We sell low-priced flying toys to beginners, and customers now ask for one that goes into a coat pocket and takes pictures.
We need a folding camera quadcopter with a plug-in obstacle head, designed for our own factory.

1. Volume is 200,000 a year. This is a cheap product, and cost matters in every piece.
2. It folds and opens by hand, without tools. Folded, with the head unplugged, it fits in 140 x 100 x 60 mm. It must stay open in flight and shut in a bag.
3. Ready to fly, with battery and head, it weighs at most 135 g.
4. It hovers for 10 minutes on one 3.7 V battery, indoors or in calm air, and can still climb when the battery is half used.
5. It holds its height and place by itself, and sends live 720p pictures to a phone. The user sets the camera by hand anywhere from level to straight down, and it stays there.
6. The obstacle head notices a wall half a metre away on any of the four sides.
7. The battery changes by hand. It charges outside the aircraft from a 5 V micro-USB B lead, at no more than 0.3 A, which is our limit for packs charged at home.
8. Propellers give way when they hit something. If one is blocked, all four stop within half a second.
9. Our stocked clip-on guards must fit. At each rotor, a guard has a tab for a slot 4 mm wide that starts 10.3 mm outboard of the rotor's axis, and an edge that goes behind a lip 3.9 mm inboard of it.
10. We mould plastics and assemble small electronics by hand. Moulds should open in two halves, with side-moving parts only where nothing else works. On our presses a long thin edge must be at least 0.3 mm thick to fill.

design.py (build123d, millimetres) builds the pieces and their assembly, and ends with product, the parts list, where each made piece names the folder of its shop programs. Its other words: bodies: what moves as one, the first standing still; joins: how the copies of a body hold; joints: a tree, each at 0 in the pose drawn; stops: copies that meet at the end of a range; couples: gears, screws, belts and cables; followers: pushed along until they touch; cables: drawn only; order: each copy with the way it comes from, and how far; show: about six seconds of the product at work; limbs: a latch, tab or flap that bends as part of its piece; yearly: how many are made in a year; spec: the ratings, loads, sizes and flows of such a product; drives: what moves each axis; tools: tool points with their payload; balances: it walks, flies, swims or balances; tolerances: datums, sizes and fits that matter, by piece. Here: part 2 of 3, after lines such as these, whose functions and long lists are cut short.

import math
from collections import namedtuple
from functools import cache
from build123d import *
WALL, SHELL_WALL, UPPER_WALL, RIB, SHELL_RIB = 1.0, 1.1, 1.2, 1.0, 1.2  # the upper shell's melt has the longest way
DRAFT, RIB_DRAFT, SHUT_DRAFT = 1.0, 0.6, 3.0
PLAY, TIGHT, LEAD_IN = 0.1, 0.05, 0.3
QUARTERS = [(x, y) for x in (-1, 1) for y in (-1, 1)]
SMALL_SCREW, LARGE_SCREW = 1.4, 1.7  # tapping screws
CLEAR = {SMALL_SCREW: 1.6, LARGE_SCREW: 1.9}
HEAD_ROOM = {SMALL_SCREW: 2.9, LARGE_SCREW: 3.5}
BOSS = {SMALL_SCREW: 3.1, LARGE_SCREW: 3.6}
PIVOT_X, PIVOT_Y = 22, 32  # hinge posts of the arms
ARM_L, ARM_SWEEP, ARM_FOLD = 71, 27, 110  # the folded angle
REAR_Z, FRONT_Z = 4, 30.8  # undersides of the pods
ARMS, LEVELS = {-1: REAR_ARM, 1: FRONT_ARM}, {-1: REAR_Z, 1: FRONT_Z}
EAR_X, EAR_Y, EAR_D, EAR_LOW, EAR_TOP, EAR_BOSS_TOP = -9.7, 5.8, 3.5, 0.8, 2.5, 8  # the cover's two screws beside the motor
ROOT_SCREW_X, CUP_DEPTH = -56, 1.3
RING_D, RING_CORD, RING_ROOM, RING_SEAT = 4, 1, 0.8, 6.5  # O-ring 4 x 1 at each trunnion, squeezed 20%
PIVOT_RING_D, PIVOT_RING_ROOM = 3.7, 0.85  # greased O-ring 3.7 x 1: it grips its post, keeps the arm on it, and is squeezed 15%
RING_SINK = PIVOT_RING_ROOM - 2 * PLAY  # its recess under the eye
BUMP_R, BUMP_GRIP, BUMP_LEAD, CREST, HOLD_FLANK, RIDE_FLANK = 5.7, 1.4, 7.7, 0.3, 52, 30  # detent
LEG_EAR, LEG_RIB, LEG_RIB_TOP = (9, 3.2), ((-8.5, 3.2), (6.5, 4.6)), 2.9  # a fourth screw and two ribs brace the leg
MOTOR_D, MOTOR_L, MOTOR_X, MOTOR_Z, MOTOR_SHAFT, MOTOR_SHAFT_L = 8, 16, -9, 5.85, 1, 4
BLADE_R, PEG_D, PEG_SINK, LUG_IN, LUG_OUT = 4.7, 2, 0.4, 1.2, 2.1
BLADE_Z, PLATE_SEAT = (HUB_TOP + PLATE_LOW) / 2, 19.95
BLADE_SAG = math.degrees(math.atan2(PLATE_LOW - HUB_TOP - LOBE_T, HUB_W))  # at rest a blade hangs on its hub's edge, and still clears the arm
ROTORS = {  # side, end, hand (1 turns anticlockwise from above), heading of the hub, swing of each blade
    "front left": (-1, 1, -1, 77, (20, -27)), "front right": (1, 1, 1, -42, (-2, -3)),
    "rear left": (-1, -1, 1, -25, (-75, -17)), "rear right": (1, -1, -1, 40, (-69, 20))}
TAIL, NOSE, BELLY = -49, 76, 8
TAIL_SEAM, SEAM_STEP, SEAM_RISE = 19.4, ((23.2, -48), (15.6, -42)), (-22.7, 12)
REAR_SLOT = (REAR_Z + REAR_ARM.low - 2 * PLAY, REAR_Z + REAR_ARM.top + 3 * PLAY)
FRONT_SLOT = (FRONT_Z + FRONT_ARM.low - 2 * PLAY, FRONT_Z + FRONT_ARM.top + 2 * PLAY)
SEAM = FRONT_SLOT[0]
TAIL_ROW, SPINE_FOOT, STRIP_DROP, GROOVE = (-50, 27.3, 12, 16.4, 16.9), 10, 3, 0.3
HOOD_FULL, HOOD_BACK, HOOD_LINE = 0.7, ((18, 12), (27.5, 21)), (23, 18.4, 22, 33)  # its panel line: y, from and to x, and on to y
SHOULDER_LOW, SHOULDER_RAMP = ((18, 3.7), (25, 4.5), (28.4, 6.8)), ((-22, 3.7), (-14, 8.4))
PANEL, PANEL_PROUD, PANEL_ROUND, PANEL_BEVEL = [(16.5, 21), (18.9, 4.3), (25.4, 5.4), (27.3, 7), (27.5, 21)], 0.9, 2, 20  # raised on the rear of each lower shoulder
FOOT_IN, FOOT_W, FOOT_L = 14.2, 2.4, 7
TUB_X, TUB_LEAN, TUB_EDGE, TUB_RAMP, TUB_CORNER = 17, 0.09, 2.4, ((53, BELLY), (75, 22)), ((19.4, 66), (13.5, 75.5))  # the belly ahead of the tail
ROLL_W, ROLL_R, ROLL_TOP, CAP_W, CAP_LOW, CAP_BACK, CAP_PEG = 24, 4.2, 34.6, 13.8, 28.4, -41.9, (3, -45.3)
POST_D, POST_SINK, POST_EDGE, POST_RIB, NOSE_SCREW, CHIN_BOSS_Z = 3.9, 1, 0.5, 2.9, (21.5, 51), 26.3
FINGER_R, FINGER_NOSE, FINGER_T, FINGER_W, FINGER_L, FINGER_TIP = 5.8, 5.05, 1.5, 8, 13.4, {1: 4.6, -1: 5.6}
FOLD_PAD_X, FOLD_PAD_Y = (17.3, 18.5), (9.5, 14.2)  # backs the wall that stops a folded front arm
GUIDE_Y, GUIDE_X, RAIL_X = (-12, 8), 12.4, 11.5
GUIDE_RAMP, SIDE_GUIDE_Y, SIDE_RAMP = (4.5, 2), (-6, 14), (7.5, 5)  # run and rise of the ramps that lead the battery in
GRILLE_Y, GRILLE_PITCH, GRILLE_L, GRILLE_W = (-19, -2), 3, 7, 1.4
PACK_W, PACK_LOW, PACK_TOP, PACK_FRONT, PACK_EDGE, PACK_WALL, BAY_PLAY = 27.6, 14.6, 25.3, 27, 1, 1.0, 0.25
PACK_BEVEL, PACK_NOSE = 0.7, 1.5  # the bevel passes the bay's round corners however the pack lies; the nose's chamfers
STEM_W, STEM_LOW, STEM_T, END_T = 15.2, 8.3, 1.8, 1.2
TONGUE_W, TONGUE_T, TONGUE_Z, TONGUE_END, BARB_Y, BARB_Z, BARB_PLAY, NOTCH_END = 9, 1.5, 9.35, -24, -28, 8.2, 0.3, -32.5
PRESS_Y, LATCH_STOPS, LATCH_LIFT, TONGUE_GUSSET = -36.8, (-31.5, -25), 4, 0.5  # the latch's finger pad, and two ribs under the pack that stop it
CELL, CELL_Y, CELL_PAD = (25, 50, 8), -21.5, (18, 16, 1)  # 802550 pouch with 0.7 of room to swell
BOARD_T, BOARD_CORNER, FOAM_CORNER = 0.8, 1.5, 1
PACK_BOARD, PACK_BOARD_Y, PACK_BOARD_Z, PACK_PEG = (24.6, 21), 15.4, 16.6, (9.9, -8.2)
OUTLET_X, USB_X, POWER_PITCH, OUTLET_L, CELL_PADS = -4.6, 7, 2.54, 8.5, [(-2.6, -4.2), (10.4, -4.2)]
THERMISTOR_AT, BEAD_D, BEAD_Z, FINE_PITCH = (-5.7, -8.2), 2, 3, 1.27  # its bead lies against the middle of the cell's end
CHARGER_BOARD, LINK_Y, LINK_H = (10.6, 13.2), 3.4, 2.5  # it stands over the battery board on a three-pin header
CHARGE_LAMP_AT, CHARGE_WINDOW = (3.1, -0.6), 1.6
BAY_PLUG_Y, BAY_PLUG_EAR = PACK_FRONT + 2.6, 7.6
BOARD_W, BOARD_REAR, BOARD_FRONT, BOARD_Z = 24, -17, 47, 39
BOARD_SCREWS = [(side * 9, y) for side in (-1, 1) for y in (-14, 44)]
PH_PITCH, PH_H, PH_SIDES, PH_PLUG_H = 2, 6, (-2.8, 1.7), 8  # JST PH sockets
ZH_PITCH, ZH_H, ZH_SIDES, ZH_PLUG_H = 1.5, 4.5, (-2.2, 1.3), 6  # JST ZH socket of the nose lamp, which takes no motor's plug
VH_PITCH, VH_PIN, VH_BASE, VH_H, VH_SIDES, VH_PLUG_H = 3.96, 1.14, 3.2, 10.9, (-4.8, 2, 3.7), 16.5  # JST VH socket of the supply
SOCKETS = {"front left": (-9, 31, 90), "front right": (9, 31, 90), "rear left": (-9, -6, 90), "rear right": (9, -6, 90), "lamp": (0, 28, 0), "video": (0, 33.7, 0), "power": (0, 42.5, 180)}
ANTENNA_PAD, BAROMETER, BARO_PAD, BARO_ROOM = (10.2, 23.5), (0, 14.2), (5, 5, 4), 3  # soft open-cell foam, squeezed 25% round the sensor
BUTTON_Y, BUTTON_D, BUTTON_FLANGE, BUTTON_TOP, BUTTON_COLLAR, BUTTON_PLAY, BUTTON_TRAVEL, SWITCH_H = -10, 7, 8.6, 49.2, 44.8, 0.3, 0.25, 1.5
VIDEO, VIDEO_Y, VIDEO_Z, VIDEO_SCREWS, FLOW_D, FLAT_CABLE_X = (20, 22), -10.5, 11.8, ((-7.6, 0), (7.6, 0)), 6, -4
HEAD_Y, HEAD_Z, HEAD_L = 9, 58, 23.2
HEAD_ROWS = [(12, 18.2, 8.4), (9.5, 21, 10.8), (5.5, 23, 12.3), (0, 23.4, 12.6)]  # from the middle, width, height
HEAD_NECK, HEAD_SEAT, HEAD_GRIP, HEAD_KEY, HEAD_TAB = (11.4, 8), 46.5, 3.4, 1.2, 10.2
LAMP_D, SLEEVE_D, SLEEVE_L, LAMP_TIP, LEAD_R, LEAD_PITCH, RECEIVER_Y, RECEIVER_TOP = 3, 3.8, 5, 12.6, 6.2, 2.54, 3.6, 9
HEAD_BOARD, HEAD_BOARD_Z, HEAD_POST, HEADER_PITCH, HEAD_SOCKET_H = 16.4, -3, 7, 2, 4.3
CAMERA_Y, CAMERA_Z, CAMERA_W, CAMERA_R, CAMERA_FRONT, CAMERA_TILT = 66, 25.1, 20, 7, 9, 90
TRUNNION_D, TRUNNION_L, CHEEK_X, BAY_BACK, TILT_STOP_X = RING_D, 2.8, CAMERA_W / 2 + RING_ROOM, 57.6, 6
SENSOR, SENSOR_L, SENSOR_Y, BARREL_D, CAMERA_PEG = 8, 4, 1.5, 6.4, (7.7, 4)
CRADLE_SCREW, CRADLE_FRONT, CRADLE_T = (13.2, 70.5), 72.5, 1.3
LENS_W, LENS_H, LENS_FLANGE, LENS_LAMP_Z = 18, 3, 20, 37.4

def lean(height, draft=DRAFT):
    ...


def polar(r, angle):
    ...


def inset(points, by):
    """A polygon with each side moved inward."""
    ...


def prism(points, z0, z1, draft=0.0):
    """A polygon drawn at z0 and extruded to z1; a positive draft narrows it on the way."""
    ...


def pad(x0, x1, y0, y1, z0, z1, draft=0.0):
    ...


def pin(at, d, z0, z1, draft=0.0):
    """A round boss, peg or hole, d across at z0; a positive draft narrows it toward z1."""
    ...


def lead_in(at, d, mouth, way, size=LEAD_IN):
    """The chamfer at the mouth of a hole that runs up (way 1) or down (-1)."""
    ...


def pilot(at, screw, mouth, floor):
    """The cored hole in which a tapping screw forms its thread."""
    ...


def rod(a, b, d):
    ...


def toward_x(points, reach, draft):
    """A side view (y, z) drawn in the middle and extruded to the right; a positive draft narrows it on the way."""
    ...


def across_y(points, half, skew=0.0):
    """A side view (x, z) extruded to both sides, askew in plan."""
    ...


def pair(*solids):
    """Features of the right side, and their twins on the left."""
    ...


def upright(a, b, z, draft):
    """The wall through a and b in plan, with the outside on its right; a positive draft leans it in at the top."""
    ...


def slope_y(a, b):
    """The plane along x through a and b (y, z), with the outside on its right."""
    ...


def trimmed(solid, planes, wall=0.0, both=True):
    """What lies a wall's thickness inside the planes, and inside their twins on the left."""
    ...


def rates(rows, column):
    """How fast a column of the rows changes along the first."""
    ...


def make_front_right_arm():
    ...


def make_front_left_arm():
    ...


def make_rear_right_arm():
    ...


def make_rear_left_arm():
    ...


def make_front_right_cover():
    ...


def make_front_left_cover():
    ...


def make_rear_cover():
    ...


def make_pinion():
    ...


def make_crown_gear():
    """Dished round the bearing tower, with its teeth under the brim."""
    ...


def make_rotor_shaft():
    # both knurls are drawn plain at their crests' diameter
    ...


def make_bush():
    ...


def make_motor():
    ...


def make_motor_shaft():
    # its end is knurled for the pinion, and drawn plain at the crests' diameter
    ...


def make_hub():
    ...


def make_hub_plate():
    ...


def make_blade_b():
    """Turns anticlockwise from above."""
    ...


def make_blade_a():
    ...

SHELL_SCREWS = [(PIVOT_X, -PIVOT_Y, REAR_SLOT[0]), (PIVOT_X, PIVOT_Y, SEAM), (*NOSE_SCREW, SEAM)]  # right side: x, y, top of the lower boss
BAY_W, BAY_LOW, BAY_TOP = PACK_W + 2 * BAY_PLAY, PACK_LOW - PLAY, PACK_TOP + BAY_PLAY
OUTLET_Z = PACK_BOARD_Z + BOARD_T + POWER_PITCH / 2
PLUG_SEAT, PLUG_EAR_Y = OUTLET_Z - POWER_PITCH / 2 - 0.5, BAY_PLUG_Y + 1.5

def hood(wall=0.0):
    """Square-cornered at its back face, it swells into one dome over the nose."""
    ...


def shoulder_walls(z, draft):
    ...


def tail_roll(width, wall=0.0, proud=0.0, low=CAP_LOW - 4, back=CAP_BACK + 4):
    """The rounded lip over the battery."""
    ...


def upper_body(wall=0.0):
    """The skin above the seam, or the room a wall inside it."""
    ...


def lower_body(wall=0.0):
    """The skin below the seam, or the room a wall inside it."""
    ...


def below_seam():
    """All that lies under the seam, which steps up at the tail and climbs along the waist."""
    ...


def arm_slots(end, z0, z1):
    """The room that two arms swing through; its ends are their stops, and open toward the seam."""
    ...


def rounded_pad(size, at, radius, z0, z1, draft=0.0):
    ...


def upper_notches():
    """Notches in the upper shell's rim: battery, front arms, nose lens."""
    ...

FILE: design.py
def upper_openings():
    """Openings from above: the head's socket, the button's bore and the tail cap's recess."""
    neck = [size + 2 * PLAY for size in HEAD_NECK]
    return [
        rounded_pad(neck, (0, HEAD_Y), 2 + PLAY, HEAD_SEAT, HEAD_Z),
        pad(-HEAD_KEY / 2 - 2 * PLAY, HEAD_KEY / 2 + 2 * PLAY, HEAD_Y, HEAD_Y + HEAD_NECK[1] / 2 + 0.8, HEAD_SEAT, HEAD_Z, -RIB_DRAFT),
        rounded_pad((4 * HEADER_PITCH + 0.6, 2 * HEADER_PITCH + 0.6), (0, HEAD_Y), 0.3, HEAD_SEAT - SHELL_RIB, HEAD_SEAT),
        pin((0, BUTTON_Y), BUTTON_D + 3 * PLAY, BUTTON_COLLAR, HEAD_Z),
        pad(-CAP_W / 2 - PLAY, CAP_W / 2 + PLAY, TAIL - 3, CAP_BACK + PLAY, CAP_LOW, HEAD_Z, -RIB_DRAFT),
        *pair(pin(CAP_PEG, PEG_D + PLAY, CAP_LOW - SHELL_RIB, CAP_LOW))]


def finger(end):
    """The detent finger inboard of a right arm's eye, with its V nose."""
    section = [(FINGER_NOSE, CREST / 2), (FINGER_R, CREST / 2 + (FINGER_R - FINGER_NOSE) / math.tan(math.radians(HOLD_FLANK))), (FINGER_R, FINGER_W / 2), (FINGER_R + FINGER_T, FINGER_W / 2)]
    outline = [(PIVOT_X - r, end * PIVOT_Y + t) for r, t in section + [(r, -t) for r, t in section[::-1]]]
    return prism(outline, LEVELS[end] + FINGER_TIP[end], HEAD_Z, -RIB_DRAFT)


@cache
def upper_core_side():
    with BuildPart() as side:
        add([upper_body(UPPER_WALL / 2), below_seam()])
    return side.part


@cache
def make_upper_shell():
    with BuildPart() as inside:
        # screw posts; the four that carry an arm have a cross of ribs as its upper shoulder
        for x, y, z in SHELL_SCREWS:
            tip = z - POST_SINK
            add(pair(pin((x, y), POST_D - 2 * POST_EDGE, tip, tip + POST_EDGE, -45), pin((x, y), POST_D, tip + POST_EDGE, HEAD_Z, -RIB_DRAFT)))
        for end, level in LEVELS.items():
            y, reach, z = end * PIVOT_Y, POST_RIB, level + ARMS[end].top
            add(pair(pad(PIVOT_X - reach, PIVOT_X + reach, y - SHELL_RIB / 2, y + SHELL_RIB / 2, z, HEAD_Z, -RIB_DRAFT), pad(PIVOT_X - SHELL_RIB / 2, PIVOT_X + SHELL_RIB / 2, y - reach, y + reach, z, HEAD_Z, -RIB_DRAFT), finger(end)))
        # a web shortens each rear finger to about the front one's length
        add(pair(pad(PIVOT_X - FINGER_R - PLAY, PIVOT_X, -PIVOT_Y - FINGER_T / 2, -PIVOT_Y + FINGER_T / 2, REAR_Z + FINGER_TIP[-1] + FINGER_L, HEAD_Z, -RIB_DRAFT)))
        add(pair(pad(*FOLD_PAD_X, *FOLD_PAD_Y, SEAM, HEAD_Z, -RIB_DRAFT)))
        # posts of the main board, and a cross that presses the foam over the barometer
        add([pin(at, BOSS[LARGE_SCREW], BOARD_Z + BOARD_T, HEAD_Z, -RIB_DRAFT) for at in BOARD_SCREWS])
        (x, y), reach = BAROMETER, BARO_PAD[0] / 2 - 0.5
        add([pad(x - a, x + a, y - b, y + b, BOARD_Z + BOARD_T + BARO_ROOM, HEAD_Z, -RIB_DRAFT) for a, b in ((reach, RIB / 2), (RIB / 2, reach))])
        # ribs that hold the battery down and centre the lower shell, each with a ramp toward the tail
        run, rise = GUIDE_RAMP
        for y in GUIDE_Y:
            add(pair(pad(GUIDE_X + RIB / 2, TUB_X + TUB_LEAN * (BAY_TOP - BELLY) - SHELL_WALL - 0.2, y - SHELL_RIB / 2, y + SHELL_RIB / 2, BAY_TOP, HEAD_Z, -RIB_DRAFT)))
            back = y - SHELL_RIB
            add(pair(trimmed(pad(GUIDE_X, GUIDE_X + SHELL_RIB, back - run, y + SHELL_RIB / 2, BAY_TOP, HEAD_Z, -RIB_DRAFT), [slope_y((back - run, BAY_TOP + rise), (back, BAY_TOP))])))
        # walls round the head's socket, the button and the tail cap
        add(rounded_pad((HEAD_NECK[0] + 2 * SHELL_RIB, HEAD_NECK[1] + 2 * SHELL_RIB + 0.8), (0, HEAD_Y + 0.4), 2 + SHELL_RIB, HEAD_SEAT - SHELL_RIB, HEAD_Z, -RIB_DRAFT))
        add(pin((0, BUTTON_Y), BUTTON_D + 3 * PLAY + 2 * SHELL_RIB, BUTTON_COLLAR, HEAD_Z))
        add(pad(-CAP_W / 2 - SHELL_RIB - PLAY, CAP_W / 2 + SHELL_RIB + PLAY, TAIL, CAP_BACK + SHELL_RIB + PLAY, CAP_LOW - SHELL_RIB, HEAD_Z, -DRAFT))
        add(upper_core_side(), mode=Mode.INTERSECT)
    with BuildPart() as shell:
        add(upper_body())
        y, inner, outer, end = HOOD_LINE
        line = [(inner, y), (outer + GROOVE, y), (outer + GROOVE, end), (outer - GROOVE, end), (outer - GROOVE, y + 2 * GROOVE), (inner, y + 2 * GROOVE)]
        add(pair((prism(line, FRONT_SLOT[1], HEAD_Z) - hood(GROOVE)).solid()), mode=Mode.SUBTRACT)
        add(below_seam(), mode=Mode.SUBTRACT)
        add(upper_body(UPPER_WALL), mode=Mode.SUBTRACT)
        add(upper_notches(), mode=Mode.SUBTRACT)
        add(inside.part)
        add(upper_openings(), mode=Mode.SUBTRACT)
        add([hole for x, y, z in SHELL_SCREWS for hole in pair(pilot((x, y), LARGE_SCREW, z - POST_SINK, z - POST_SINK + 6))], mode=Mode.SUBTRACT)
        add([pilot(at, LARGE_SCREW, BOARD_Z + BOARD_T, BOARD_Z + 6.2) for at in BOARD_SCREWS], mode=Mode.SUBTRACT)
    return shell.part


def camera_bay(wall=0.0):
    """The bay under the nose, open in front, below and above."""
    half = CHEEK_X + wall + lean(CAMERA_Z - BELLY + 1, RIB_DRAFT)
    return pad(-half, half, BAY_BACK - wall, NOSE + 5, BELLY - 1, SEAM + 1, RIB_DRAFT)


def tail_foot():
    top = SHOULDER_LOW[0][1] + 0.3
    with BuildPart() as foot:
        fin = pad(FOOT_IN + PLAY, FOOT_IN + 3 * PLAY + FOOT_W, TAIL + 0.4, TAIL + 2 * FOOT_L, top, 0, 2)
        add(trimmed(fin, [slope_y((TAIL + FOOT_L, 0), (TAIL + 2 * FOOT_L - 1, top))]))
        fillet(foot.edges().group_by(Axis.Z)[0].filter_by(Axis.Y), 0.8)
    return foot.part.solid()


def shoulder_panel():
    """Drawn as seen from behind, and raised from the shoulder's wall with a bevel all round."""
    point, normal = shoulder_walls(REAR_SLOT[1], -DRAFT)[1]
    wall = Plane(point, z_dir=normal)
    with BuildPart() as panel:
        with BuildSketch(wall) as outline:
            Polygon(*(tuple(wall.to_local_coords(wall.intersect(Axis((x, 0, z), (0, 1, 0)))))[:2] for x, z in PANEL), align=None)
            fillet(outline.vertices().sort_by_distance(wall.to_local_coords(Vector(0, TAIL, 0)))[0], PANEL_ROUND)
        extrude(amount=PANEL_PROUD, dir=normal, taper=PANEL_BEVEL)
    return panel.part.solid()


def lower_notches():
    """Notches in the lower shell's rim: battery and its stem, rear arms, trunnions, and the lead-in of their rings."""
    stem, seat = STEM_W / 2 + BAY_PLAY, TRUNNION_D / 2 + PLAY
    funnel = across_y([(CHEEK_X - 2, SEAM - 1.5), (CHEEK_X - 0.2, SEAM - 1.5), (CHEEK_X + 0.3, SEAM), (CHEEK_X - 2, SEAM)], RING_SEAT / 2)
    return [
        pad(-BAY_W / 2, BAY_W / 2, TAIL - 3, TAIL + 4, BAY_LOW, SEAM, -SHUT_DRAFT),
        prism([(-stem, TAIL - 3), (stem, TAIL - 3), (stem, NOTCH_END - 2), (stem - 2, NOTCH_END), (2 - stem, NOTCH_END), (-stem, NOTCH_END - 2)], BELLY - 1, BAY_LOW + 1, -SHUT_DRAFT),
        *arm_slots(-1, REAR_SLOT[0], BAY_TOP), *pair(Pos(0, CAMERA_Y) * funnel),
        *pair(pad(CHEEK_X - 1, CHEEK_X + 2, CAMERA_Y - seat, CAMERA_Y + seat, CAMERA_Z, SEAM + 1, -SHUT_DRAFT), rod((CHEEK_X - 1, CAMERA_Y, CAMERA_Z), (CHEEK_X + 2, CAMERA_Y, CAMERA_Z), 2 * seat))]


def lower_openings():
    """Wells for the six screw heads."""
    return [well for x, y, z in SHELL_SCREWS for well in pair(pin((x, y), HEAD_ROOM[LARGE_SCREW], z - POST_SINK - WALL, 0, -RIB_DRAFT))]


@cache
def lower_core_side():
    with BuildPart() as side:
        add(pad(-70, 70, -100, 120, -30, 90))
        add(below_seam(), mode=Mode.SUBTRACT)
        add(lower_body(SHELL_WALL / 2))
    return side.part


@cache
def make_lower_shell():
    boss = POST_D + 2 * SHELL_WALL
    with BuildPart() as inside:
        # bosses that take the upper shell's posts; four of them carry an arm on its O-ring
        for x, y, z in SHELL_SCREWS:
            add(pair(pin((x, y), boss, z, 0, -RIB_DRAFT)))
        # rails and end stop of the battery, and side guides that slant from the wall toward the nose
        add(pair(pad(RAIL_X - SHELL_RIB, RAIL_X, TAIL, PACK_FRONT + SHELL_RIB, BAY_LOW, 0, -RIB_DRAFT), pad(RAIL_X - SHELL_RIB, TUB_X + 2, PACK_FRONT, PACK_FRONT + SHELL_RIB, OUTLET_Z + 1, 0, -RIB_DRAFT)))
        x, (run, rise) = BAY_W / 2 + PLAY, SIDE_RAMP
        for y in SIDE_GUIDE_Y:
            add(pair(prism([(x, y), (x + rise, y - run), (x + rise + SHELL_RIB, y - run), (x + SHELL_RIB / 2, y + RIB), (x, y + RIB)], TAIL_SEAM, 0, -RIB_DRAFT)))
        # bosses of the battery plug, the video module and the cradle
        add([pin((OUTLET_X + side * BAY_PLUG_EAR, PLUG_EAR_Y), BOSS[SMALL_SCREW], PLUG_SEAT, 0, -RIB_DRAFT) for side in (-1, 1)])
        add([pin((x, VIDEO_Y + y), BOSS[SMALL_SCREW], VIDEO_Z, 0, -RIB_DRAFT) for x, y in VIDEO_SCREWS])
        add(pair(pin(CRADLE_SCREW, BOSS[SMALL_SCREW], SEAM, 0, -RIB_DRAFT)))
        add(camera_bay(SHELL_WALL) & pad(-20, 20, 0, NOSE, 0, SEAM))
        add(lower_body(SHELL_WALL / 2), mode=Mode.INTERSECT)
    with BuildPart() as shell:
        add(lower_body())
        # tail feet, the panels beside them, and the screw bosses that stand out under the chin
        add(pair(tail_foot(), shoulder_panel(), pin((PIVOT_X - 0.8, PIVOT_Y), boss + 0.9, CHIN_BOSS_Z, SEAM - 2, -2)))
        add(below_seam(), mode=Mode.INTERSECT)
        add(lower_body(SHELL_WALL), mode=Mode.SUBTRACT)
        add(inside.part)
        add(camera_bay(), mode=Mode.SUBTRACT)
        # two ribs stop the camera when it looks straight down
        add(pair(pad(TILT_STOP_X, TILT_STOP_X + SHELL_RIB, BAY_BACK - SHELL_WALL / 2, CAMERA_Y - CAMERA_R - 2 * PLAY, CAMERA_Z - CAMERA_R, SEAM, -RIB_DRAFT)))
        add(lower_notches(), mode=Mode.SUBTRACT)
        add(lower_openings(), mode=Mode.SUBTRACT)
        for x, y, z in SHELL_SCREWS:
            add(pair(pin((x, y), POST_D + 2 * PLAY, z - POST_SINK, z + 1), lead_in((x, y), POST_D + 2 * PLAY, z, -1, 2 * PLAY), pin((x, y), CLEAR[LARGE_SCREW], z - 3, z)), mode=Mode.SUBTRACT)
        add([pilot((OUTLET_X + side * BAY_PLUG_EAR, PLUG_EAR_Y), SMALL_SCREW, PLUG_SEAT, PLUG_SEAT - 5) for side in (-1, 1)], mode=Mode.SUBTRACT)
        add([pilot((x, VIDEO_Y + y), SMALL_SCREW, VIDEO_Z, BELLY - PLAY) for x, y in VIDEO_SCREWS], mode=Mode.SUBTRACT)
        add(pair(pilot(CRADLE_SCREW, SMALL_SCREW, SEAM, SEAM - 4.5)), mode=Mode.SUBTRACT)
        # in the belly: grille, window for the battery's barb, and the optical-flow lens
        with BuildSketch(Plane.XY.offset(BELLY - 1)):
            with Locations([(0, y) for y in GRILLE_Y]), GridLocations(GRILLE_PITCH, 0, 7, 1):
                SlotOverall(GRILLE_L, GRILLE_W, rotation=90)
            with Locations((0, BARB_Y - BARB_PLAY)):
                Rectangle(TONGUE_W + 1, TONGUE_END - BARB_Y + 2 * BARB_PLAY, align=(Align.CENTER, Align.MIN))
            with Locations((0, VIDEO_Y)):
                Circle(FLOW_D / 2 + 0.2)
        extrude(amount=SHELL_WALL + 1.5, mode=Mode.SUBTRACT)
    return shell.part


def make_tail_cap():
    with BuildPart() as cap:
        add(tail_roll(CAP_W, 0, 2 * PLAY, CAP_LOW, CAP_BACK))
        chamfer([e for e in cap.edges() if abs(e.center().X) > CAP_W / 2 - 0.5 and e.center().Z > CAP_LOW + PLAY and e.center().Y < CAP_BACK - 0.5], 0.3)
        add(tail_roll(CAP_W, 1.2, 2 * PLAY, CAP_LOW, CAP_BACK - 1.2), mode=Mode.SUBTRACT)
        add(pair(pin(CAP_PEG, PEG_D, CAP_LOW, ROLL_TOP - 0.6, -DRAFT), pin(CAP_PEG, PEG_D, CAP_LOW, CAP_LOW - 1.6)))
        chamfer(cap.edges().group_by(Axis.Z)[0], 0.3)
    return cap.part


def make_power_button():
    r, low, flange = BUTTON_D / 2, BOARD_Z + BOARD_T + SWITCH_H, BUTTON_COLLAR - BUTTON_PLAY
    with BuildPart() as button:
        with BuildSketch(Plane.XZ):
            with BuildLine():
                ThreePointArc((0, BUTTON_TOP), (r / 2, BUTTON_TOP - 0.12), (r - PLAY, BUTTON_TOP - 0.5))
                Polyline((r - PLAY, BUTTON_TOP - 0.5), (r, flange), (BUTTON_FLANGE / 2, flange), (BUTTON_FLANGE / 2, flange - RIB), (r - WALL, flange - RIB), (r - WALL - PLAY, BUTTON_TOP - 1.3), (1, BUTTON_TOP - 1.1), (0.9, low), (0, low), (0, BUTTON_TOP))
            make_face()
        revolve(axis=Axis.Z)
    return button.part


LENS_BACK = NOSE - UPPER_WALL - 1.1


def make_nose_lens():
    with BuildPart() as lens:
        with BuildSketch(Plane.XZ.offset(-LENS_BACK)), Locations((0, SEAM + LENS_H / 2)):
            Rectangle(LENS_W, LENS_H)
        extrude(amount=LENS_BACK - NOSE + 0.2)
        # flange behind the nose, with the lamp's socket
        add(pad(-LENS_FLANGE / 2, LENS_FLANGE / 2, LENS_BACK - SHELL_WALL, LENS_BACK, SEAM, LENS_LAMP_Z + 2.6))
        add(rod((0, LENS_BACK - SHELL_WALL, LENS_LAMP_Z), (0, LENS_BACK - SHELL_WALL - 3, LENS_LAMP_Z), LAMP_D + PLAY + 2 * WALL))
        add(rod((0, LENS_BACK - SHELL_WALL, LENS_LAMP_Z), (0, LENS_BACK - SHELL_WALL - 3, LENS_LAMP_Z), LAMP_D + PLAY), mode=Mode.SUBTRACT)
    return lens.part


# ---- Camera: origin on the tilt axis, looking along y


def camera_body(wall=0.0):
    with BuildPart() as body:
        with BuildSketch(Plane.YZ):
            with BuildLine():
                CenterArc((0, 0), CAMERA_R - wall, 90, 90)
                Polyline((wall - CAMERA_R, 0), (CAMERA_FRONT - wall, 0), (CAMERA_FRONT - wall - lean(CAMERA_R, 2), CAMERA_R - wall), (0, CAMERA_R - wall))
            make_face()
        extrude(amount=CAMERA_W, both=True)
        fillet(body.edges().filter_by(Axis.X).group_by(Axis.Z)[-1].sort_by(Axis.Y)[-1], 2 - wall)
    return trimmed(body.part.solid(), [upright((CAMERA_W / 2, 0), (CAMERA_W / 2, 1), 0, RIB_DRAFT)], wall)


def camera_notches():
    """Half of the lens opening, and half of the flat cable's slot."""
    return [rod((0, CAMERA_FRONT - 2, 0), (0, CAMERA_FRONT + 2, 0), BARREL_D + 2 * PLAY), pad(-3, 3, -CAMERA_R - 1, 2 - CAMERA_R, -1, 0.4)]


def make_camera_half():
    """Two of these, turned about the lens, make the housing."""
    side, sensor = CAMERA_W / 2, SENSOR / 2 + PLAY / 2
    with BuildPart() as inside:
        # pocket of the camera module
        back, front = SENSOR_Y - PLAY / 2, SENSOR_Y + SENSOR_L + PLAY / 2
        add(pair(pad(sensor, sensor + SHELL_RIB, back - SHELL_RIB, front + SHELL_RIB, 0, CAMERA_R, -RIB_DRAFT)))
        add(pad(-sensor - PLAY, sensor + PLAY, back - SHELL_RIB, back, 1, CAMERA_R, -RIB_DRAFT))
        add(pad(-sensor - PLAY, sensor + PLAY, front, front + SHELL_RIB, BARREL_D / 2 + PLAY, CAMERA_R, -RIB_DRAFT))
        add(pad(-RIB / 2, RIB / 2, SENSOR_Y - PLAY, SENSOR_Y + SENSOR_L + PLAY, SENSOR / 2, CAMERA_R))
        add(pair(pin(CAMERA_PEG, 3.2, 0, CAMERA_R, -RIB_DRAFT)))
        add(camera_body(WALL / 2), mode=Mode.INTERSECT)
    with BuildPart() as half:
        add(camera_body())
        add([*pair(rod((side - 0.5, 0, 0), (side + TRUNNION_L, 0, 0), TRUNNION_D)), rod((0, CAMERA_FRONT - 0.5, 0), (0, CAMERA_FRONT + 1, 0), BARREL_D + 2.2)])
        split(bisect_by=Plane.XY)
        add(camera_body(WALL), mode=Mode.SUBTRACT)
        add(inside.part)
        add(camera_notches(), mode=Mode.SUBTRACT)
        # a peg on one side meets the other half's hole
        add(pin(CAMERA_PEG, 1.3, 0, -1.5))
        chamfer(half.edges().group_by(Axis.Z)[0], 0.3)
        add(pin((-CAMERA_PEG[0], CAMERA_PEG[1]), 1.4, 0, CAMERA_R - 2), mode=Mode.SUBTRACT)
    return half.part


def make_camera_module():
    with BuildPart() as module:
        add([pad(-SENSOR / 2, SENSOR / 2, SENSOR_Y, SENSOR_Y + SENSOR_L, -SENSOR / 2, SENSOR / 2), rod((0, SENSOR_Y, 0), (0, CAMERA_FRONT + 0.4, 0), BARREL_D)])
        add(rod((0, CAMERA_FRONT, 0), (0, CAMERA_FRONT + 1, 0), 3), mode=Mode.SUBTRACT)
    return module.part


def o_ring(d):
    with BuildPart() as ring:
        Torus((d + RING_CORD) / 2, RING_CORD / 2)
    return ring.part


def make_friction_ring():
    return o_ring(RING_D)


def make_pivot_ring():
    return o_ring(PIVOT_RING_D)


def make_camera_cradle():
    seat = TRUNNION_D / 2 + PLAY
    with BuildPart() as cradle:
        with BuildSketch(Plane.XY.offset(SEAM)):
            with Locations((0, BAY_BACK - WALL)):
                Rectangle(2 * (CHEEK_X + 2), CRADLE_FRONT - BAY_BACK + WALL, align=(Align.CENTER, Align.MIN))
            with Locations((0, CRADLE_SCREW[1])):
                SlotCenterToCenter(2 * CRADLE_SCREW[0], 2 * (CRADLE_FRONT - CRADLE_SCREW[1]))
                with GridLocations(2 * CRADLE_SCREW[0], 0, 2, 1):
                    Circle(CLEAR[SMALL_SCREW] / 2, mode=Mode.SUBTRACT)
            with Locations((0, BAY_BACK - WALL)):
                Rectangle(7, 3.6, mode=Mode.SUBTRACT)  # way for the flat cable
        extrude(amount=CRADLE_T)
        # legs that close the trunnions' seats, and the stops of the level camera, beside the screws
        add(pair(pad(CHEEK_X, CHEEK_X + SHELL_WALL, CAMERA_Y - seat + PLAY, CAMERA_Y + seat - PLAY, CAMERA_Z + 1.4, SEAM, -RIB_DRAFT)))
        add(rod((-CHEEK_X - 2, CAMERA_Y, CAMERA_Z), (CHEEK_X + 2, CAMERA_Y, CAMERA_Z), 2 * seat), mode=Mode.SUBTRACT)
        add(pair(pad(CAMERA_W / 2 - 1.5, CAMERA_W / 2, CRADLE_FRONT - 2, CRADLE_FRONT, CAMERA_Z + CAMERA_R + PLAY / 2, SEAM)))
    return cradle.part


def make_video_module():
    """Bought Wi-Fi board with its shield and the downward optical-flow camera."""
    with BuildPart() as module:
        with BuildSketch():
            RectangleRounded(*VIDEO, 1)
            with Locations(*VIDEO_SCREWS):
                Circle(CLEAR[SMALL_SCREW] / 2, mode=Mode.SUBTRACT)
        extrude(amount=BOARD_T)
        add([pad(-5.5, 5.5, -8, 5, BOARD_T, BOARD_T + 1.6), pad(FLAT_CABLE_X - 4, FLAT_CABLE_X + 4, VIDEO[1] / 2 - 3, VIDEO[1] / 2, BOARD_T, BOARD_T + 1.2), pad(-4, 4, -4, 4, -2.5, 0), pin((0, 0), FLOW_D, BELLY + 0.3 - VIDEO_Z, 0)])
    return module.part


# ---- Obstacle head


def head_body(wall=0.0):
    rows = [(-y, w, h) for y, w, h in HEAD_ROWS[:-1]] + HEAD_ROWS[::-1]
    with BuildPart() as body:
        for (y, w, h), taper in zip(rows, rates(rows, 2)):
            with BuildSketch(Plane.XZ.offset(y)):
                SlotOverall(*(size - 2 * wall * math.hypot(1, taper / 2) for size in (w, h)))
        loft()
    return body.part.solid()


def head_half(way, wall=0.0):
    """The upper (way 1) or lower (-1) half, whose end faces lean back from the seam."""
    ends = [upright((side, side * HEAD_L / 2), (0, side * HEAD_L / 2), 0, 3 * way) for side in (-1, 1)]
    return trimmed(head_body(wall), [*ends], wall).split(Plane.XY.offset(-way * bool(wall)), Keep.TOP if way > 0 else Keep.BOTTOM)


def lamp_seats():
    return [rod((*polar(LAMP_TIP - SLEEVE_L, turn), 0), (*polar(LAMP_TIP + 2, turn), 0), SLEEVE_D) for turn in range(0, 360, 90)]


def make_head_top():
    with BuildPart() as inside:
        # posts that hold the board down, and tabs that centre the lower half
        add([pin((x * HEAD_POST, y * HEAD_POST), 1.4, HEAD_BOARD_Z + BOARD_T, HEAD_L, -RIB_DRAFT) for x, y in QUARTERS])
        add([pad(x * HEAD_TAB, x * (HEAD_TAB - 1.2), y * 3, y * (3 + RIB), -1.2, HEAD_L, -RIB_DRAFT) for x, y in QUARTERS])
        end = HEAD_L / 2 - SHELL_WALL - 2 * PLAY
        add([pad(x * 3, x * (3 + RIB), y * end, y * (end - 1.2), -1.2, HEAD_L, -RIB_DRAFT) for x, y in QUARTERS])
        add(head_body(SHELL_WALL / 2), mode=Mode.INTERSECT)
    with BuildPart() as top:
        add(head_half(1))
        add(head_half(1, SHELL_WALL), mode=Mode.SUBTRACT)
        add(inside.part)
        add([*lamp_seats(), pin((0, RECEIVER_Y), LAMP_D + 0.6, 3, RECEIVER_TOP)], mode=Mode.SUBTRACT)
    return top.part


def neck_room(wall):
    return rounded_pad([size - 2 * wall for size in HEAD_NECK], (0, 0), 2 - wall, HEAD_SEAT - HEAD_Z, -4, -RIB_DRAFT)

def make_head_base():
    low = HEAD_SEAT - HEAD_Z
    with BuildPart() as inside:
        add([pad(x * (HEAD_POST - RIB / 2), x * (HEAD_POST + RIB / 2), y * 4, y * HEAD_BOARD / 2, HEAD_BOARD_Z, low, -RIB_DRAFT) for x, y in QUARTERS])
        add(head_body(SHELL_WALL / 2), mode=Mode.INTERSECT)
    with BuildPart() as base:
        # the neck is straight where the roof guides it, and has a key in front
        add([rounded_pad(HEAD_NECK, (0, 0), 2, low, low + HEAD_GRIP), rounded_pad(HEAD_NECK, (0, 0), 2, low + HEAD_GRIP, -5.5, -DRAFT)])
        chamfer(base.edges().group_by(Axis.Z)[0], 0.3)
        add([head_half(-1), pad(-HEAD_KEY / 2, HEAD_KEY / 2, 0, HEAD_NECK[1] / 2 + 0.6, low + 0.3, -5.5, -DRAFT)])
        add([head_half(-1, SHELL_WALL), neck_room(SHELL_WALL)], mode=Mode.SUBTRACT)
        add(inside.part)
        add(lamp_seats(), mode=Mode.SUBTRACT)
    return base.part


def make_infrared_lamp():
    """3 mm LED in a black sleeve, along x, with its leads bent down."""
    back = LAMP_TIP - SLEEVE_L
    with BuildPart() as lamp:
        with BuildSketch():
            with BuildLine():
                dome = CenterArc((LAMP_TIP - 1.7, 0), LAMP_D / 2, 0, 90)
                Polyline(dome @ 1, (LAMP_TIP - 1.7, LAMP_D / 2 + PLAY), (LAMP_TIP, LAMP_D / 2 + PLAY), (LAMP_TIP, SLEEVE_D / 2), (back, SLEEVE_D / 2), (back, 0), dome @ 0)
            make_face()
        revolve(axis=Axis.X)
        for y in (-LEAD_PITCH / 2, LEAD_PITCH / 2):
            add([pad(LEAD_R - 0.25, back, y - 0.25, y + 0.25, -0.25, 0.25), pad(LEAD_R - 0.25, LEAD_R + 0.25, y - 0.25, y + 0.25, HEAD_BOARD_Z - 0.8, 0)])
    return lamp.part


def leaded_lamp(d, height, leads, places, lead=0.5):
    """A round-headed 3 mm lamp or receiver on z = 0."""
    with BuildPart() as lamp:
        add(pin((0, 0), d, 0, height))
        fillet(lamp.edges().group_by(Axis.Z)[-1], d / 2 - PLAY)
        add(pin((0, 0), SLEEVE_D, 0, 1))
        add(square_pins([(x, 0) for x in places], -leads, 0, lead))
    return lamp.part


RECEIVER_Z, RECEIVER_LEADS, FINE_LEAD = RECEIVER_TOP - 5.3, (-FINE_PITCH, 0, FINE_PITCH), 0.4


def make_receiver():
    """Demodulating receiver: output, ground and supply. Its diffusing dome stands clear of the head and takes level echoes from all sides."""
    return leaded_lamp(LAMP_D + 0.3, RECEIVER_TOP - RECEIVER_Z, RECEIVER_Z - HEAD_BOARD_Z + 0.8, RECEIVER_LEADS, FINE_LEAD)


def make_nose_lamp():
    return leaded_lamp(LAMP_D, 5.2, 2.5, (-LEAD_PITCH / 2, LEAD_PITCH / 2))


HEADER_PINS = [((column - 1.5) * HEADER_PITCH, row * HEADER_PITCH / 2) for column in range(4) for row in (-1, 1)]
LAMP_PINS = [(polar(LEAD_R, turn)[0] + polar(side * LEAD_PITCH / 2, turn + 90)[0], polar(LEAD_R, turn)[1] + polar(side * LEAD_PITCH / 2, turn + 90)[1]) for turn in range(0, 360, 90) for side in (-1, 1)]
RECEIVER_PINS = [(x, RECEIVER_Y) for x in RECEIVER_LEADS]
PH_HOLE, ZH_HOLE, VH_HOLE, PIN_HOLE, LEAD_HOLE, FINE_HOLE, POWER_HOLE, WIRE_HOLE, AERIAL_HOLE, SCREW_HOLE = 0.75, 0.73, 1.7, 0.8, 0.9, 0.65, 1, 1.15, 0.6, 2


def bare_board(size, centre, corner, holes):
    with BuildPart() as board:
        with BuildSketch():
            with Locations(centre):
                RectangleRounded(*size, corner)
            for d, places in holes.items():
                with Locations(places):
                    Circle(d / 2, mode=Mode.SUBTRACT)
        extrude(amount=BOARD_T)
    return board.part


def make_head_board():
    return bare_board((HEAD_BOARD, HEAD_BOARD), (0, 0), BOARD_CORNER, {PIN_HOLE: HEADER_PINS, LEAD_HOLE: LAMP_PINS, FINE_HOLE: RECEIVER_PINS})


def square_pins(places, z0, z1, size=0.5):
    return [pad(x - size / 2, x + size / 2, y - size / 2, y + size / 2, z0, z1) for x, y in places]


def make_head_header():
    """2 x 4 stacking header of 2 mm pitch; its insulator lies under z = 0."""
    with BuildPart() as header:
        add(pad(-2 * HEADER_PITCH, 2 * HEADER_PITCH, -HEADER_PITCH, HEADER_PITCH, -2, 0))
        add(square_pins(HEADER_PINS, BOARD_Z + BOARD_T + 1 - HEAD_Z - HEAD_BOARD_Z, BOARD_T + 0.8))
    return header.part


def make_head_socket():
    with BuildPart() as socket:
        add(pad(-2 * HEADER_PITCH - 0.2, 2 * HEADER_PITCH + 0.2, -HEADER_PITCH, HEADER_PITCH, 0, HEAD_SOCKET_H))
        add(square_pins(HEADER_PINS, 0.6, HEAD_SOCKET_H), mode=Mode.SUBTRACT)
        add(square_pins(HEADER_PINS, -BOARD_T - 1, 0))
    return socket.part


# ---- Main board and its sockets


def socket_pins(name):
    x, y, turn = SOCKETS[name]
    ways, pitch = 4 if name == "video" else 2, {"power": VH_PITCH, "lamp": ZH_PITCH}.get(name, PH_PITCH)
    return [(x + dx, y + dy) for dx, dy in (polar((k - (ways - 1) / 2) * pitch, turn) for k in range(ways))]


def make_main_board():
    holes = {PH_HOLE: [at for name in (*ROTORS, "video") for at in socket_pins(name)], ZH_HOLE: socket_pins("lamp"), VH_HOLE: socket_pins("power"),
             PIN_HOLE: [(x, HEAD_Y + y) for x, y in HEADER_PINS], AERIAL_HOLE: [ANTENNA_PAD], SCREW_HOLE: BOARD_SCREWS}
    return bare_board((BOARD_W, BOARD_FRONT - BOARD_REAR), (0, (BOARD_FRONT + BOARD_REAR) / 2), BOARD_CORNER, holes)


def jst_socket(ways, pitch, sides, high):
    """JST PH or ZH top-entry socket, with the slot that keys its plug."""
    half, pins = (ways + 1) * pitch / 2, [((k - (ways - 1) / 2) * pitch, 0) for k in range(ways)]
    back, front = sides
    with BuildPart() as socket:
        add(pad(-half, half, back, front, 0, high))
        add([pad(0.5 - half, half - 0.5, back + 0.5, front - 0.5, 1.5, high), pad(-0.6, 0.6, 0.4, front, 2.5, high)], mode=Mode.SUBTRACT)
        add(square_pins(pins, -BOARD_T - 1, high - 1))
    return socket.part


def jst_plug(ways, pitch, sides, high, mated):
    half, pins = (ways + 1) * pitch / 2, [((k - (ways - 1) / 2) * pitch, 0) for k in range(ways)]
    back, front = sides
    with BuildPart() as plug:
        add([pad(0.5 - half, half - 0.5, back + 0.5, front - 0.5, 1.5, mated), pad(-half, half, back, front, mated - 0.8, mated), pad(-0.5, 0.5, 0.4, front, 2.6, mated)])
        add(square_pins(pins, 1.5, high - 0.8), mode=Mode.SUBTRACT)
    return plug.part


def make_two_way_socket():
    return jst_socket(2, PH_PITCH, PH_SIDES, PH_H)


def make_two_way_plug():
    return jst_plug(2, PH_PITCH, PH_SIDES, PH_H, PH_PLUG_H)


def make_video_socket():
    return jst_socket(4, PH_PITCH, PH_SIDES, PH_H)


def make_video_plug():
    return jst_plug(4, PH_PITCH, PH_SIDES, PH_H, PH_PLUG_H)


def make_lamp_socket():
    return jst_socket(2, ZH_PITCH, ZH_SIDES, ZH_H)


def make_lamp_plug():
    return jst_plug(2, ZH_PITCH, ZH_SIDES, ZH_H, ZH_PLUG_H)


VH_PINS, VH_HALF = [(side * VH_PITCH / 2, 0) for side in (-1, 1)], VH_PITCH / 2 + 1.95


def make_power_socket():
    """JST VH top-entry header, with the wall that keys its plug."""
    back, front, wall = VH_SIDES
    with BuildPart() as socket:
        add([pad(-VH_HALF, VH_HALF, back, front, 0, VH_BASE), pad(1.2 - VH_HALF, VH_HALF - 1.2, front, wall, 0, VH_H - 1.5)])
        add(square_pins(VH_PINS, -BOARD_T - 1.5, VH_H, VH_PIN))
    return socket.part


def make_power_plug():
    back, front, wall = VH_SIDES
    with BuildPart() as plug:
        add([pad(-VH_HALF, VH_HALF, back, front, VH_BASE, VH_PLUG_H), pad(-2, 2, front, wall + 1.2, VH_BASE + 2, VH_PLUG_H - 2)])
        add([*square_pins(VH_PINS, VH_BASE, VH_H + 0.5, VH_PIN), pad(-2, 2, front, wall, VH_BASE, VH_H - 1)], mode=Mode.SUBTRACT)
    return plug.part


def make_switch():
    with BuildPart() as switch:
        add(pad(-2.6, 2.6, -2.6, 2.6, 0, SWITCH_H - 0.4))
        add(pin((0, 0), 2.1, SWITCH_H - 0.8 - BUTTON_TRAVEL, SWITCH_H), mode=Mode.SUBTRACT)
    return switch.part


def make_switch_plunger():
    with BuildPart() as plunger:
        add(pin((0, 0), 2, SWITCH_H - 0.8, SWITCH_H))
    return plunger.part


def foam(size):
    with BuildPart() as block:
        with BuildSketch():
            RectangleRounded(*size[:2], FOAM_CORNER)
        extrude(amount=size[2])
    return block.part


def make_barometer_pad():
    return foam(BARO_PAD)


# ---- Battery

RIM = PACK_TOP - PACK_WALL
PACK_FLOOR = PACK_LOW + PACK_WALL
PACK_BACK, TONGUE_TOP = TAIL + PLAY, TONGUE_Z + TONGUE_T
TONGUE_ROOT, LATCH_HINGE = PACK_BACK + STEM_T, PACK_BACK + STEM_T + TONGUE_GUSSET + PLAY
CELL_BACK, CELL_FRONT = CELL_Y - CELL[1] / 2, CELL_Y + CELL[1] / 2
PACK_PEGS = [(side * PACK_PEG[0], PACK_PEG[1]) for side in (-1, 1)]
OUTLET_PINS = [(OUTLET_X + (k - 1.5) * POWER_PITCH, PACK_FRONT - PACK_BOARD_Y - OUTLET_L - 1.5) for k in range(4)]
THERMISTOR_PINS = [(THERMISTOR_AT[0] + side * FINE_PITCH / 2, THERMISTOR_AT[1]) for side in (-1, 1)]
LINK_PINS = [(USB_X + k * POWER_PITCH, LINK_Y) for k in (-1, 0, 1)]
CHARGER_AT = (USB_X, (PACK_BOARD[1] - CHARGER_BOARD[1]) / 2)  # the front edges of both boards are flush
SILL = PACK_BOARD_Z + BOARD_T
PORTS = [  # x, sill, width and height of the outlet and of the micro-USB B socket
    (OUTLET_X, SILL, 4 * POWER_PITCH + 0.6, POWER_PITCH + 0.2), (USB_X, SILL + LINK_H + BOARD_T, 8.4, 3)]


def pack_outline(back):
    """The pack in plan, with the chamfers that lead it into the bay."""
    side = [(PACK_W / 2, back), (PACK_W / 2, PACK_FRONT - PACK_NOSE), (PACK_W / 2 - PACK_NOSE, PACK_FRONT)]
    return side + [(-x, y) for x, y in side[::-1]]


def tray_body(wall=0.0):
    return prism(inset(pack_outline(PACK_BACK + (END_T - PACK_WALL) * bool(wall)), wall), RIM, PACK_LOW + wall, RIB_DRAFT)


def latch_gap(reach, high=PACK_LOW - PLAY):
    """The right half of the room between the tongue and the closed floor, which a side core forms."""
    low, front = TONGUE_TOP - TONGUE_T / 3, TONGUE_END + 1
    return toward_x([(TONGUE_ROOT - PLAY, low), (front, low), (front, high), (TONGUE_ROOT - PLAY, high)], reach, -RIB_DRAFT)


def port_notches():
    return [pad(x - w / 2, x + w / 2, PACK_FRONT - PACK_WALL - PLAY, PACK_FRONT + 2, sill - PLAY, RIM + 1, -SHUT_DRAFT) for x, sill, w, _ in PORTS]


@cache
def make_battery_tray():
    with BuildPart() as tray:
        add(tray_body())
        floor = tray.edges().group_by(Axis.Z)[0]
        fillet(floor.filter_by(lambda e: e.center().Y > TAIL + 1), PACK_BEVEL)
        # T-shaped end plate; its stem carries the latch
        add(pad(-PACK_W / 2, PACK_W / 2, PACK_BACK, PACK_BACK + END_T, RIM, PACK_TOP))
        fillet(tray.edges().filter_by(Axis.Y).group_by(Axis.Z)[-1], PACK_EDGE - PLAY / 2)
        add(pad(-STEM_W / 2, STEM_W / 2, PACK_BACK + lean(RIM - PACK_LOW, RIB_DRAFT), TONGUE_ROOT, PACK_LOW, STEM_LOW, RIB_DRAFT))
        fillet(tray.edges().filter_by(Axis.Y).group_by(Axis.Z)[0], 0.5)
        # the floor is thicker over the latch, by the side cores' draft
        add(pad(PLAY - STEM_W / 2, STEM_W / 2 - PLAY, TONGUE_ROOT - PLAY, TONGUE_END + 1, PACK_LOW - 2 * PLAY, PACK_LOW))
        add([tray_body(PACK_WALL), *pair(latch_gap(PACK_W)), *port_notches()], mode=Mode.SUBTRACT)
        # the latch: a flat tongue with gussets at its root, a square barb with its lead-in, and three finger ribs
        root, out = TONGUE_ROOT - TONGUE_GUSSET, TONGUE_ROOT + TONGUE_GUSSET
        under = [(root, TONGUE_Z - 2 * TONGUE_GUSSET + PLAY), (out, TONGUE_Z), (BARB_Y, TONGUE_Z), (BARB_Y, BARB_Z), (BARB_Y + 0.8, BARB_Z), (TONGUE_END, TONGUE_Z + 0.3)]
        over = [(TONGUE_END, TONGUE_TOP), (out, TONGUE_TOP), (root, TONGUE_TOP + 2 * TONGUE_GUSSET)]
        add(pair((toward_x(under + over, TONGUE_W, RIB_DRAFT) & pad(-TONGUE_W / 2, TONGUE_W / 2, TAIL, 0, PACK_LOW, BELLY, RIB_DRAFT)).solid()))
        with BuildSketch(Plane.XY.offset(TONGUE_Z + PLAY)), Locations((0, PRESS_Y)), GridLocations(0, 2 * SHELL_RIB, 1, 3):
            Rectangle(TONGUE_W - 1, SHELL_RIB)
        extrude(amount=STEM_LOW - TONGUE_Z - PLAY)
        # two ribs under the floor stop it, in the aircraft or out
        for y in LATCH_STOPS:
            back, front, high = y - SHELL_RIB / 2, y + SHELL_RIB / 2, PACK_LOW + 3 * PLAY
            low = TONGUE_TOP + lean(front - LATCH_HINGE, LATCH_LIFT)
            add(pair(toward_x([(back, low), (front, low), (front, high), (back, high)], TONGUE_W / 2 - 1, RIB_DRAFT)))
        # stops behind and ahead of the cell, seats and pegs of the board
        add(pair(pad(CELL[0] / 4, CELL[0] / 4 + 2, PACK_BACK + PACK_WALL / 2, CELL_BACK - 0.2, RIM - 2, PACK_FLOOR, -RIB_DRAFT)))
        add(pair(pad(CELL[0] / 2 - 2, PACK_W / 2 - PACK_WALL / 2, CELL_FRONT + 0.2, CELL_FRONT + 0.2 + RIB, RIM - 2, PACK_FLOOR, -RIB_DRAFT)))
        for x, y in PACK_PEGS:
            add([pin((x, PACK_BOARD_Y + y), 3, PACK_FLOOR, PACK_BOARD_Z), pin((x, PACK_BOARD_Y + y), SCREW_HOLE - 2 * PLAY, PACK_BOARD_Z, SILL - PLAY)])
        add(pad(-PACK_PEG[0], PACK_PEG[0], PACK_FRONT - PACK_WALL - RIB, PACK_FRONT - PACK_WALL / 2, PACK_FLOOR, PACK_BOARD_Z))
    return tray.part


def make_battery_lid():
    inner, back, lip = PACK_W / 2 - PACK_WALL - PLAY, PACK_BACK + END_T + PLAY, RIM - 0.8
    with BuildPart() as lid:
        add(prism(pack_outline(back), RIM, PACK_TOP))
        chamfer(lid.edges().group_by(Axis.Z)[-1], PACK_BEVEL)
        # lips that centre it, behind and ahead of the cell and never over it
        add([pad(-inner, inner, back, back + RIB - PLAY, RIM, lip), *pair(pad(inner - RIB, inner, PACK_BOARD_Y - 5, PACK_BOARD_Y + 7, RIM, lip))])
        # posts on the board, tabs over the two sockets, and the charge lamp's window
        add([pin((x, PACK_BOARD_Y + y), SCREW_HOLE + 0.6, SILL, RIM, -RIB_DRAFT) for x, y in PACK_PEGS])
        for x, sill, w, h in PORTS:
            half = w / 2 + lean(h, SHUT_DRAFT) - PLAY
            tab = pad(x - half, x + half, PACK_FRONT - 2, PACK_FRONT + 1, sill + h, RIM, -SHUT_DRAFT)
            add(tab & pad(-PACK_W / 2, PACK_W / 2, PACK_FRONT - PACK_WALL - PLAY / 2, PACK_FRONT - PLAY / 2, sill + h, RIM, -RIB_DRAFT))
        add(pin((CHARGE_LAMP_AT[0], PACK_BOARD_Y + CHARGE_LAMP_AT[1]), CHARGE_WINDOW, RIM, PACK_TOP), mode=Mode.SUBTRACT)
    return lid.part


def make_cell():
    with BuildPart() as cell:
        Box(*CELL, align=(Align.CENTER, Align.CENTER, Align.MIN))
        fillet(cell.edges().filter_by(Axis.Y), 1.5)
    return cell.part


def make_cell_pad():
    return foam(CELL_PAD)


def make_battery_board():
    return bare_board(PACK_BOARD, (0, 0), BOARD_CORNER, {POWER_HOLE: OUTLET_PINS + LINK_PINS, WIRE_HOLE: CELL_PADS, FINE_HOLE: THERMISTOR_PINS, SCREW_HOLE: PACK_PEGS})


def make_charger_board():
    return bare_board(CHARGER_BOARD, CHARGER_AT, BOARD_CORNER, {POWER_HOLE: LINK_PINS})


def make_charger_header():
    """Pin header of 2.54 mm pitch between the two boards, in the battery board's coordinates."""
    with BuildPart() as header:
        add(pad(USB_X - 1.5 * POWER_PITCH, USB_X + 1.5 * POWER_PITCH, LINK_Y - POWER_PITCH / 2, LINK_Y + POWER_PITCH / 2, BOARD_T, BOARD_T + LINK_H))
        add(square_pins(LINK_PINS, -0.5, 2 * BOARD_T + LINK_H + 1, 0.64))
    return header.part


def make_thermistor():
    """Epoxy bead on two bent leads, in the battery board's coordinates."""
    x, face, half = THERMISTOR_AT[0], CELL_FRONT - PACK_BOARD_Y, FINE_LEAD / 2
    with BuildPart() as thermistor:
        add(rod((x, face, BEAD_Z), (x, face + BEAD_D, BEAD_Z), BEAD_D))
        fillet(thermistor.edges().filter_by(GeomType.CIRCLE), 0.4)
        add([pad(x - half, x + half, face + BEAD_D / 2, y + half, BEAD_Z - half, BEAD_Z + half) for x, y in THERMISTOR_PINS])
        add(square_pins(THERMISTOR_PINS, -0.7, BEAD_Z, FINE_LEAD))
    return thermistor.part


def make_battery_socket():
    """Right-angle socket of 2.54 mm pitch, in the battery board's coordinates."""
    front, z = PACK_FRONT - PACK_BOARD_Y, BOARD_T + POWER_PITCH / 2
    with BuildPart() as socket:
        add(pad(OUTLET_X - 2 * POWER_PITCH, OUTLET_X + 2 * POWER_PITCH, front - OUTLET_L, front, BOARD_T, BOARD_T + POWER_PITCH))
        for x, y in OUTLET_PINS:
            add(pad(x - 0.32, x + 0.32, front - 6.5, front, z - 0.32, z + 0.32), mode=Mode.SUBTRACT)
            add([pad(x - 0.32, x + 0.32, y, front - OUTLET_L, z - 0.32, z + 0.32), *square_pins([(x, y)], -0.7, z + 0.32, 0.64)])
    return socket.part


def make_bay_plug():
    """Four pins of 2.54 mm pitch, two to each pole, on a body with two ears; they point to -y."""
    low = PLUG_SEAT - OUTLET_Z
    with BuildPart() as plug:
        add(pad(-2 * POWER_PITCH - 0.5, 2 * POWER_PITCH + 0.5, PACK_FRONT + 0.5 - BAY_PLUG_Y, 3.5, low, -low))
        with BuildSketch(Plane.XY.offset(low)), Locations((0, PLUG_EAR_Y - BAY_PLUG_Y)):
            SlotCenterToCenter(2 * BAY_PLUG_EAR, 3.6)
            with GridLocations(2 * BAY_PLUG_EAR, 0, 2, 1):
                Circle(CLEAR[SMALL_SCREW] / 2, mode=Mode.SUBTRACT)
        extrude(amount=WALL)
        add([pad(x - OUTLET_X - 0.32, x - OUTLET_X + 0.32, PACK_FRONT - 5.5 - BAY_PLUG_Y, 0, -0.32, 0.32) for x, _ in OUTLET_PINS])
    return plug.part


def tapping_screw(d, length):
    head, high = 1.9 * d, 0.83 * d
    with BuildPart() as screw:
        with BuildSketch(Plane.XZ):
            Polygon((0, -length), (0.1 * d, -length), (d / 2, 0.8 * d - length), (d / 2, 0), (head / 2, 0), (head / 2, 0.58 * high), (0.34 * head, high), (0, high), align=None)
        revolve(axis=Axis.Z)
        with BuildSketch(Plane.XY.offset(high)):
            Rectangle(d, 0.25 * d)
            Rectangle(0.25 * d, d)
        extrude(amount=-0.6 * high, mode=Mode.SUBTRACT)
    return screw.part


def make_small_screw():
    return tapping_screw(SMALL_SCREW, 4)


def make_ear_screw():
    return tapping_screw(SMALL_SCREW, 5)


def make_board_screw():
    return tapping_screw(LARGE_SCREW, 5)


def make_shell_screw():
    return tapping_screw(LARGE_SCREW, 6)


# ---- Places

CORNERS = list(ROTORS)
UP, DOWN = [0, 0, 1], [0, 0, -1]
FLIP = Rot(180, 0, 0)


def arm_place(name):
    side, end = ROTORS[name][:2]
    heading = end * ARM_SWEEP if side > 0 else 180 - end * ARM_SWEEP
    return Pos(side * PIVOT_X, end * PIVOT_Y, LEVELS[end]) * Rot(0, 0, heading) * Pos(ARM_L, 0, 0)


def root_low(name):
    return ARMS[ROTORS[name][1]].low


def on_arm(name, x, y, z):
    return list((arm_place(name) * Pos(x, y, z)).position)


def motor_place(name):
    return arm_place(name) * Pos(MOTOR_X, 0, MOTOR_Z) * Rot(0, 90, 0)


def hub_place(name):
    return Pos(*on_arm(name, 0, 0, 0)) * Rot(0, 0, ROTORS[name][3])


def blade_place(name, k):
    return hub_place(name) * Rot(0, 0, 180 * k) * Pos(BLADE_R, 0, BLADE_Z) * Rot(0, 0, ROTORS[name][4][k]) * Rot(0, BLADE_SAG, 0)


def socket_place(name):
    x, y, turn = SOCKETS[name]
    return Pos(x, y, BOARD_Z) * Rot(0, 0, turn) * FLIP


HEAD_AT, CAMERA_AT, PACK_BOARD_AT = Pos(0, HEAD_Y, HEAD_Z), Pos(0, CAMERA_Y, CAMERA_Z), Pos(0, PACK_BOARD_Y, PACK_BOARD_Z)
BOARD_TOP = BOARD_Z + BOARD_T
LAMP_BACK = LENS_BACK - SHELL_WALL - 5.2 - PLAY
BLADES = {hand: [(name, k) for name in CORNERS if ROTORS[name][2] == hand for k in (0, 1)] for hand in (-1, 1)}
PLUG_SCREWS = [(OUTLET_X + side * BAY_PLUG_EAR, PLUG_EAR_Y, PLUG_SEAT + WALL) for side in (-1, 1)]

if __name__ == "__main__":
    rear_cover, motor, motor_shaft, pinion, crown_gear, rotor_shaft, bush = make_rear_cover(), make_motor(), make_motor_shaft(), make_pinion(), make_crown_gear(), make_rotor_shaft(), make_bush()
    hub, hub_plate, blade_a, blade_b = make_hub(), make_hub_plate(), make_blade_a(), make_blade_b()
    small_screw, ear_screw, board_screw, shell_screw = make_small_screw(), make_ear_screw(), make_board_screw(), make_shell_screw()
    pivot_ring = make_pivot_ring()
    camera_half, friction_ring, infrared_lamp, socket, plug = make_camera_half(), make_friction_ring(), make_infrared_lamp(), make_two_way_socket(), make_two_way_plug()
    assembly = Compound(children=[
        Location() * make_upper_shell(),  # Upper shell-1
        Location() * make_lower_shell(),  # Lower shell-1
        Location() * make_tail_cap(),  # Tail cap-1
        Pos(0, BUTTON_Y, 0) * make_power_button(),  # Power button-1
        Location() * make_nose_lens(),  # Nose lens-1
        Pos(0, LAMP_BACK, LENS_LAMP_Z) * Rot(-90, 0, 0) * make_nose_lamp(),  # Nose lamp-1
        *[Pos(side * x, y, z - POST_SINK - WALL) * FLIP * shell_screw for x, y, z in SHELL_SCREWS for side in (-1, 1)],  # Shell screw
        arm_place("front left") * make_front_left_arm(),  # Front left arm-1
        arm_place("front right") * make_front_right_arm(),  # Front right arm-1
        arm_place("rear left") * make_rear_left_arm(),  # Rear left arm-1
        arm_place("rear right") * make_rear_right_arm(),  # Rear right arm-1
        arm_place("front left") * make_front_left_cover(),  # Front left cover-1
        arm_place("front right") * make_front_right_cover(),  # Front right cover-1
        *[arm_place(name) * rear_cover for name in CORNERS[2:]],  # Rear cover
        *[arm_place(name) * Pos(EAR_X, side * EAR_Y, EAR_LOW) * FLIP * ear_screw for name in CORNERS for side in (-1, 1)],  # Ear screw
        *[arm_place(name) * Pos(ROOT_SCREW_X, 0, root_low(name) + CUP_DEPTH) * FLIP * small_screw for name in CORNERS],  # Root screw
        *[arm_place(name) * Pos(LEG_EAR[0], ROTORS[name][0] * LEG_EAR[1], 0) * FLIP * small_screw for name in CORNERS[:2]],  # Leg screw
        *[arm_place(name) * Pos(-ARM_L, 0, root_low(name) + RING_SINK - PIVOT_RING_ROOM / 2) * pivot_ring for name in CORNERS],  # Pivot ring
        *[motor_place(name) * motor for name in CORNERS],  # Motor
        *[motor_place(name) * motor_shaft for name in CORNERS],  # Motor shaft
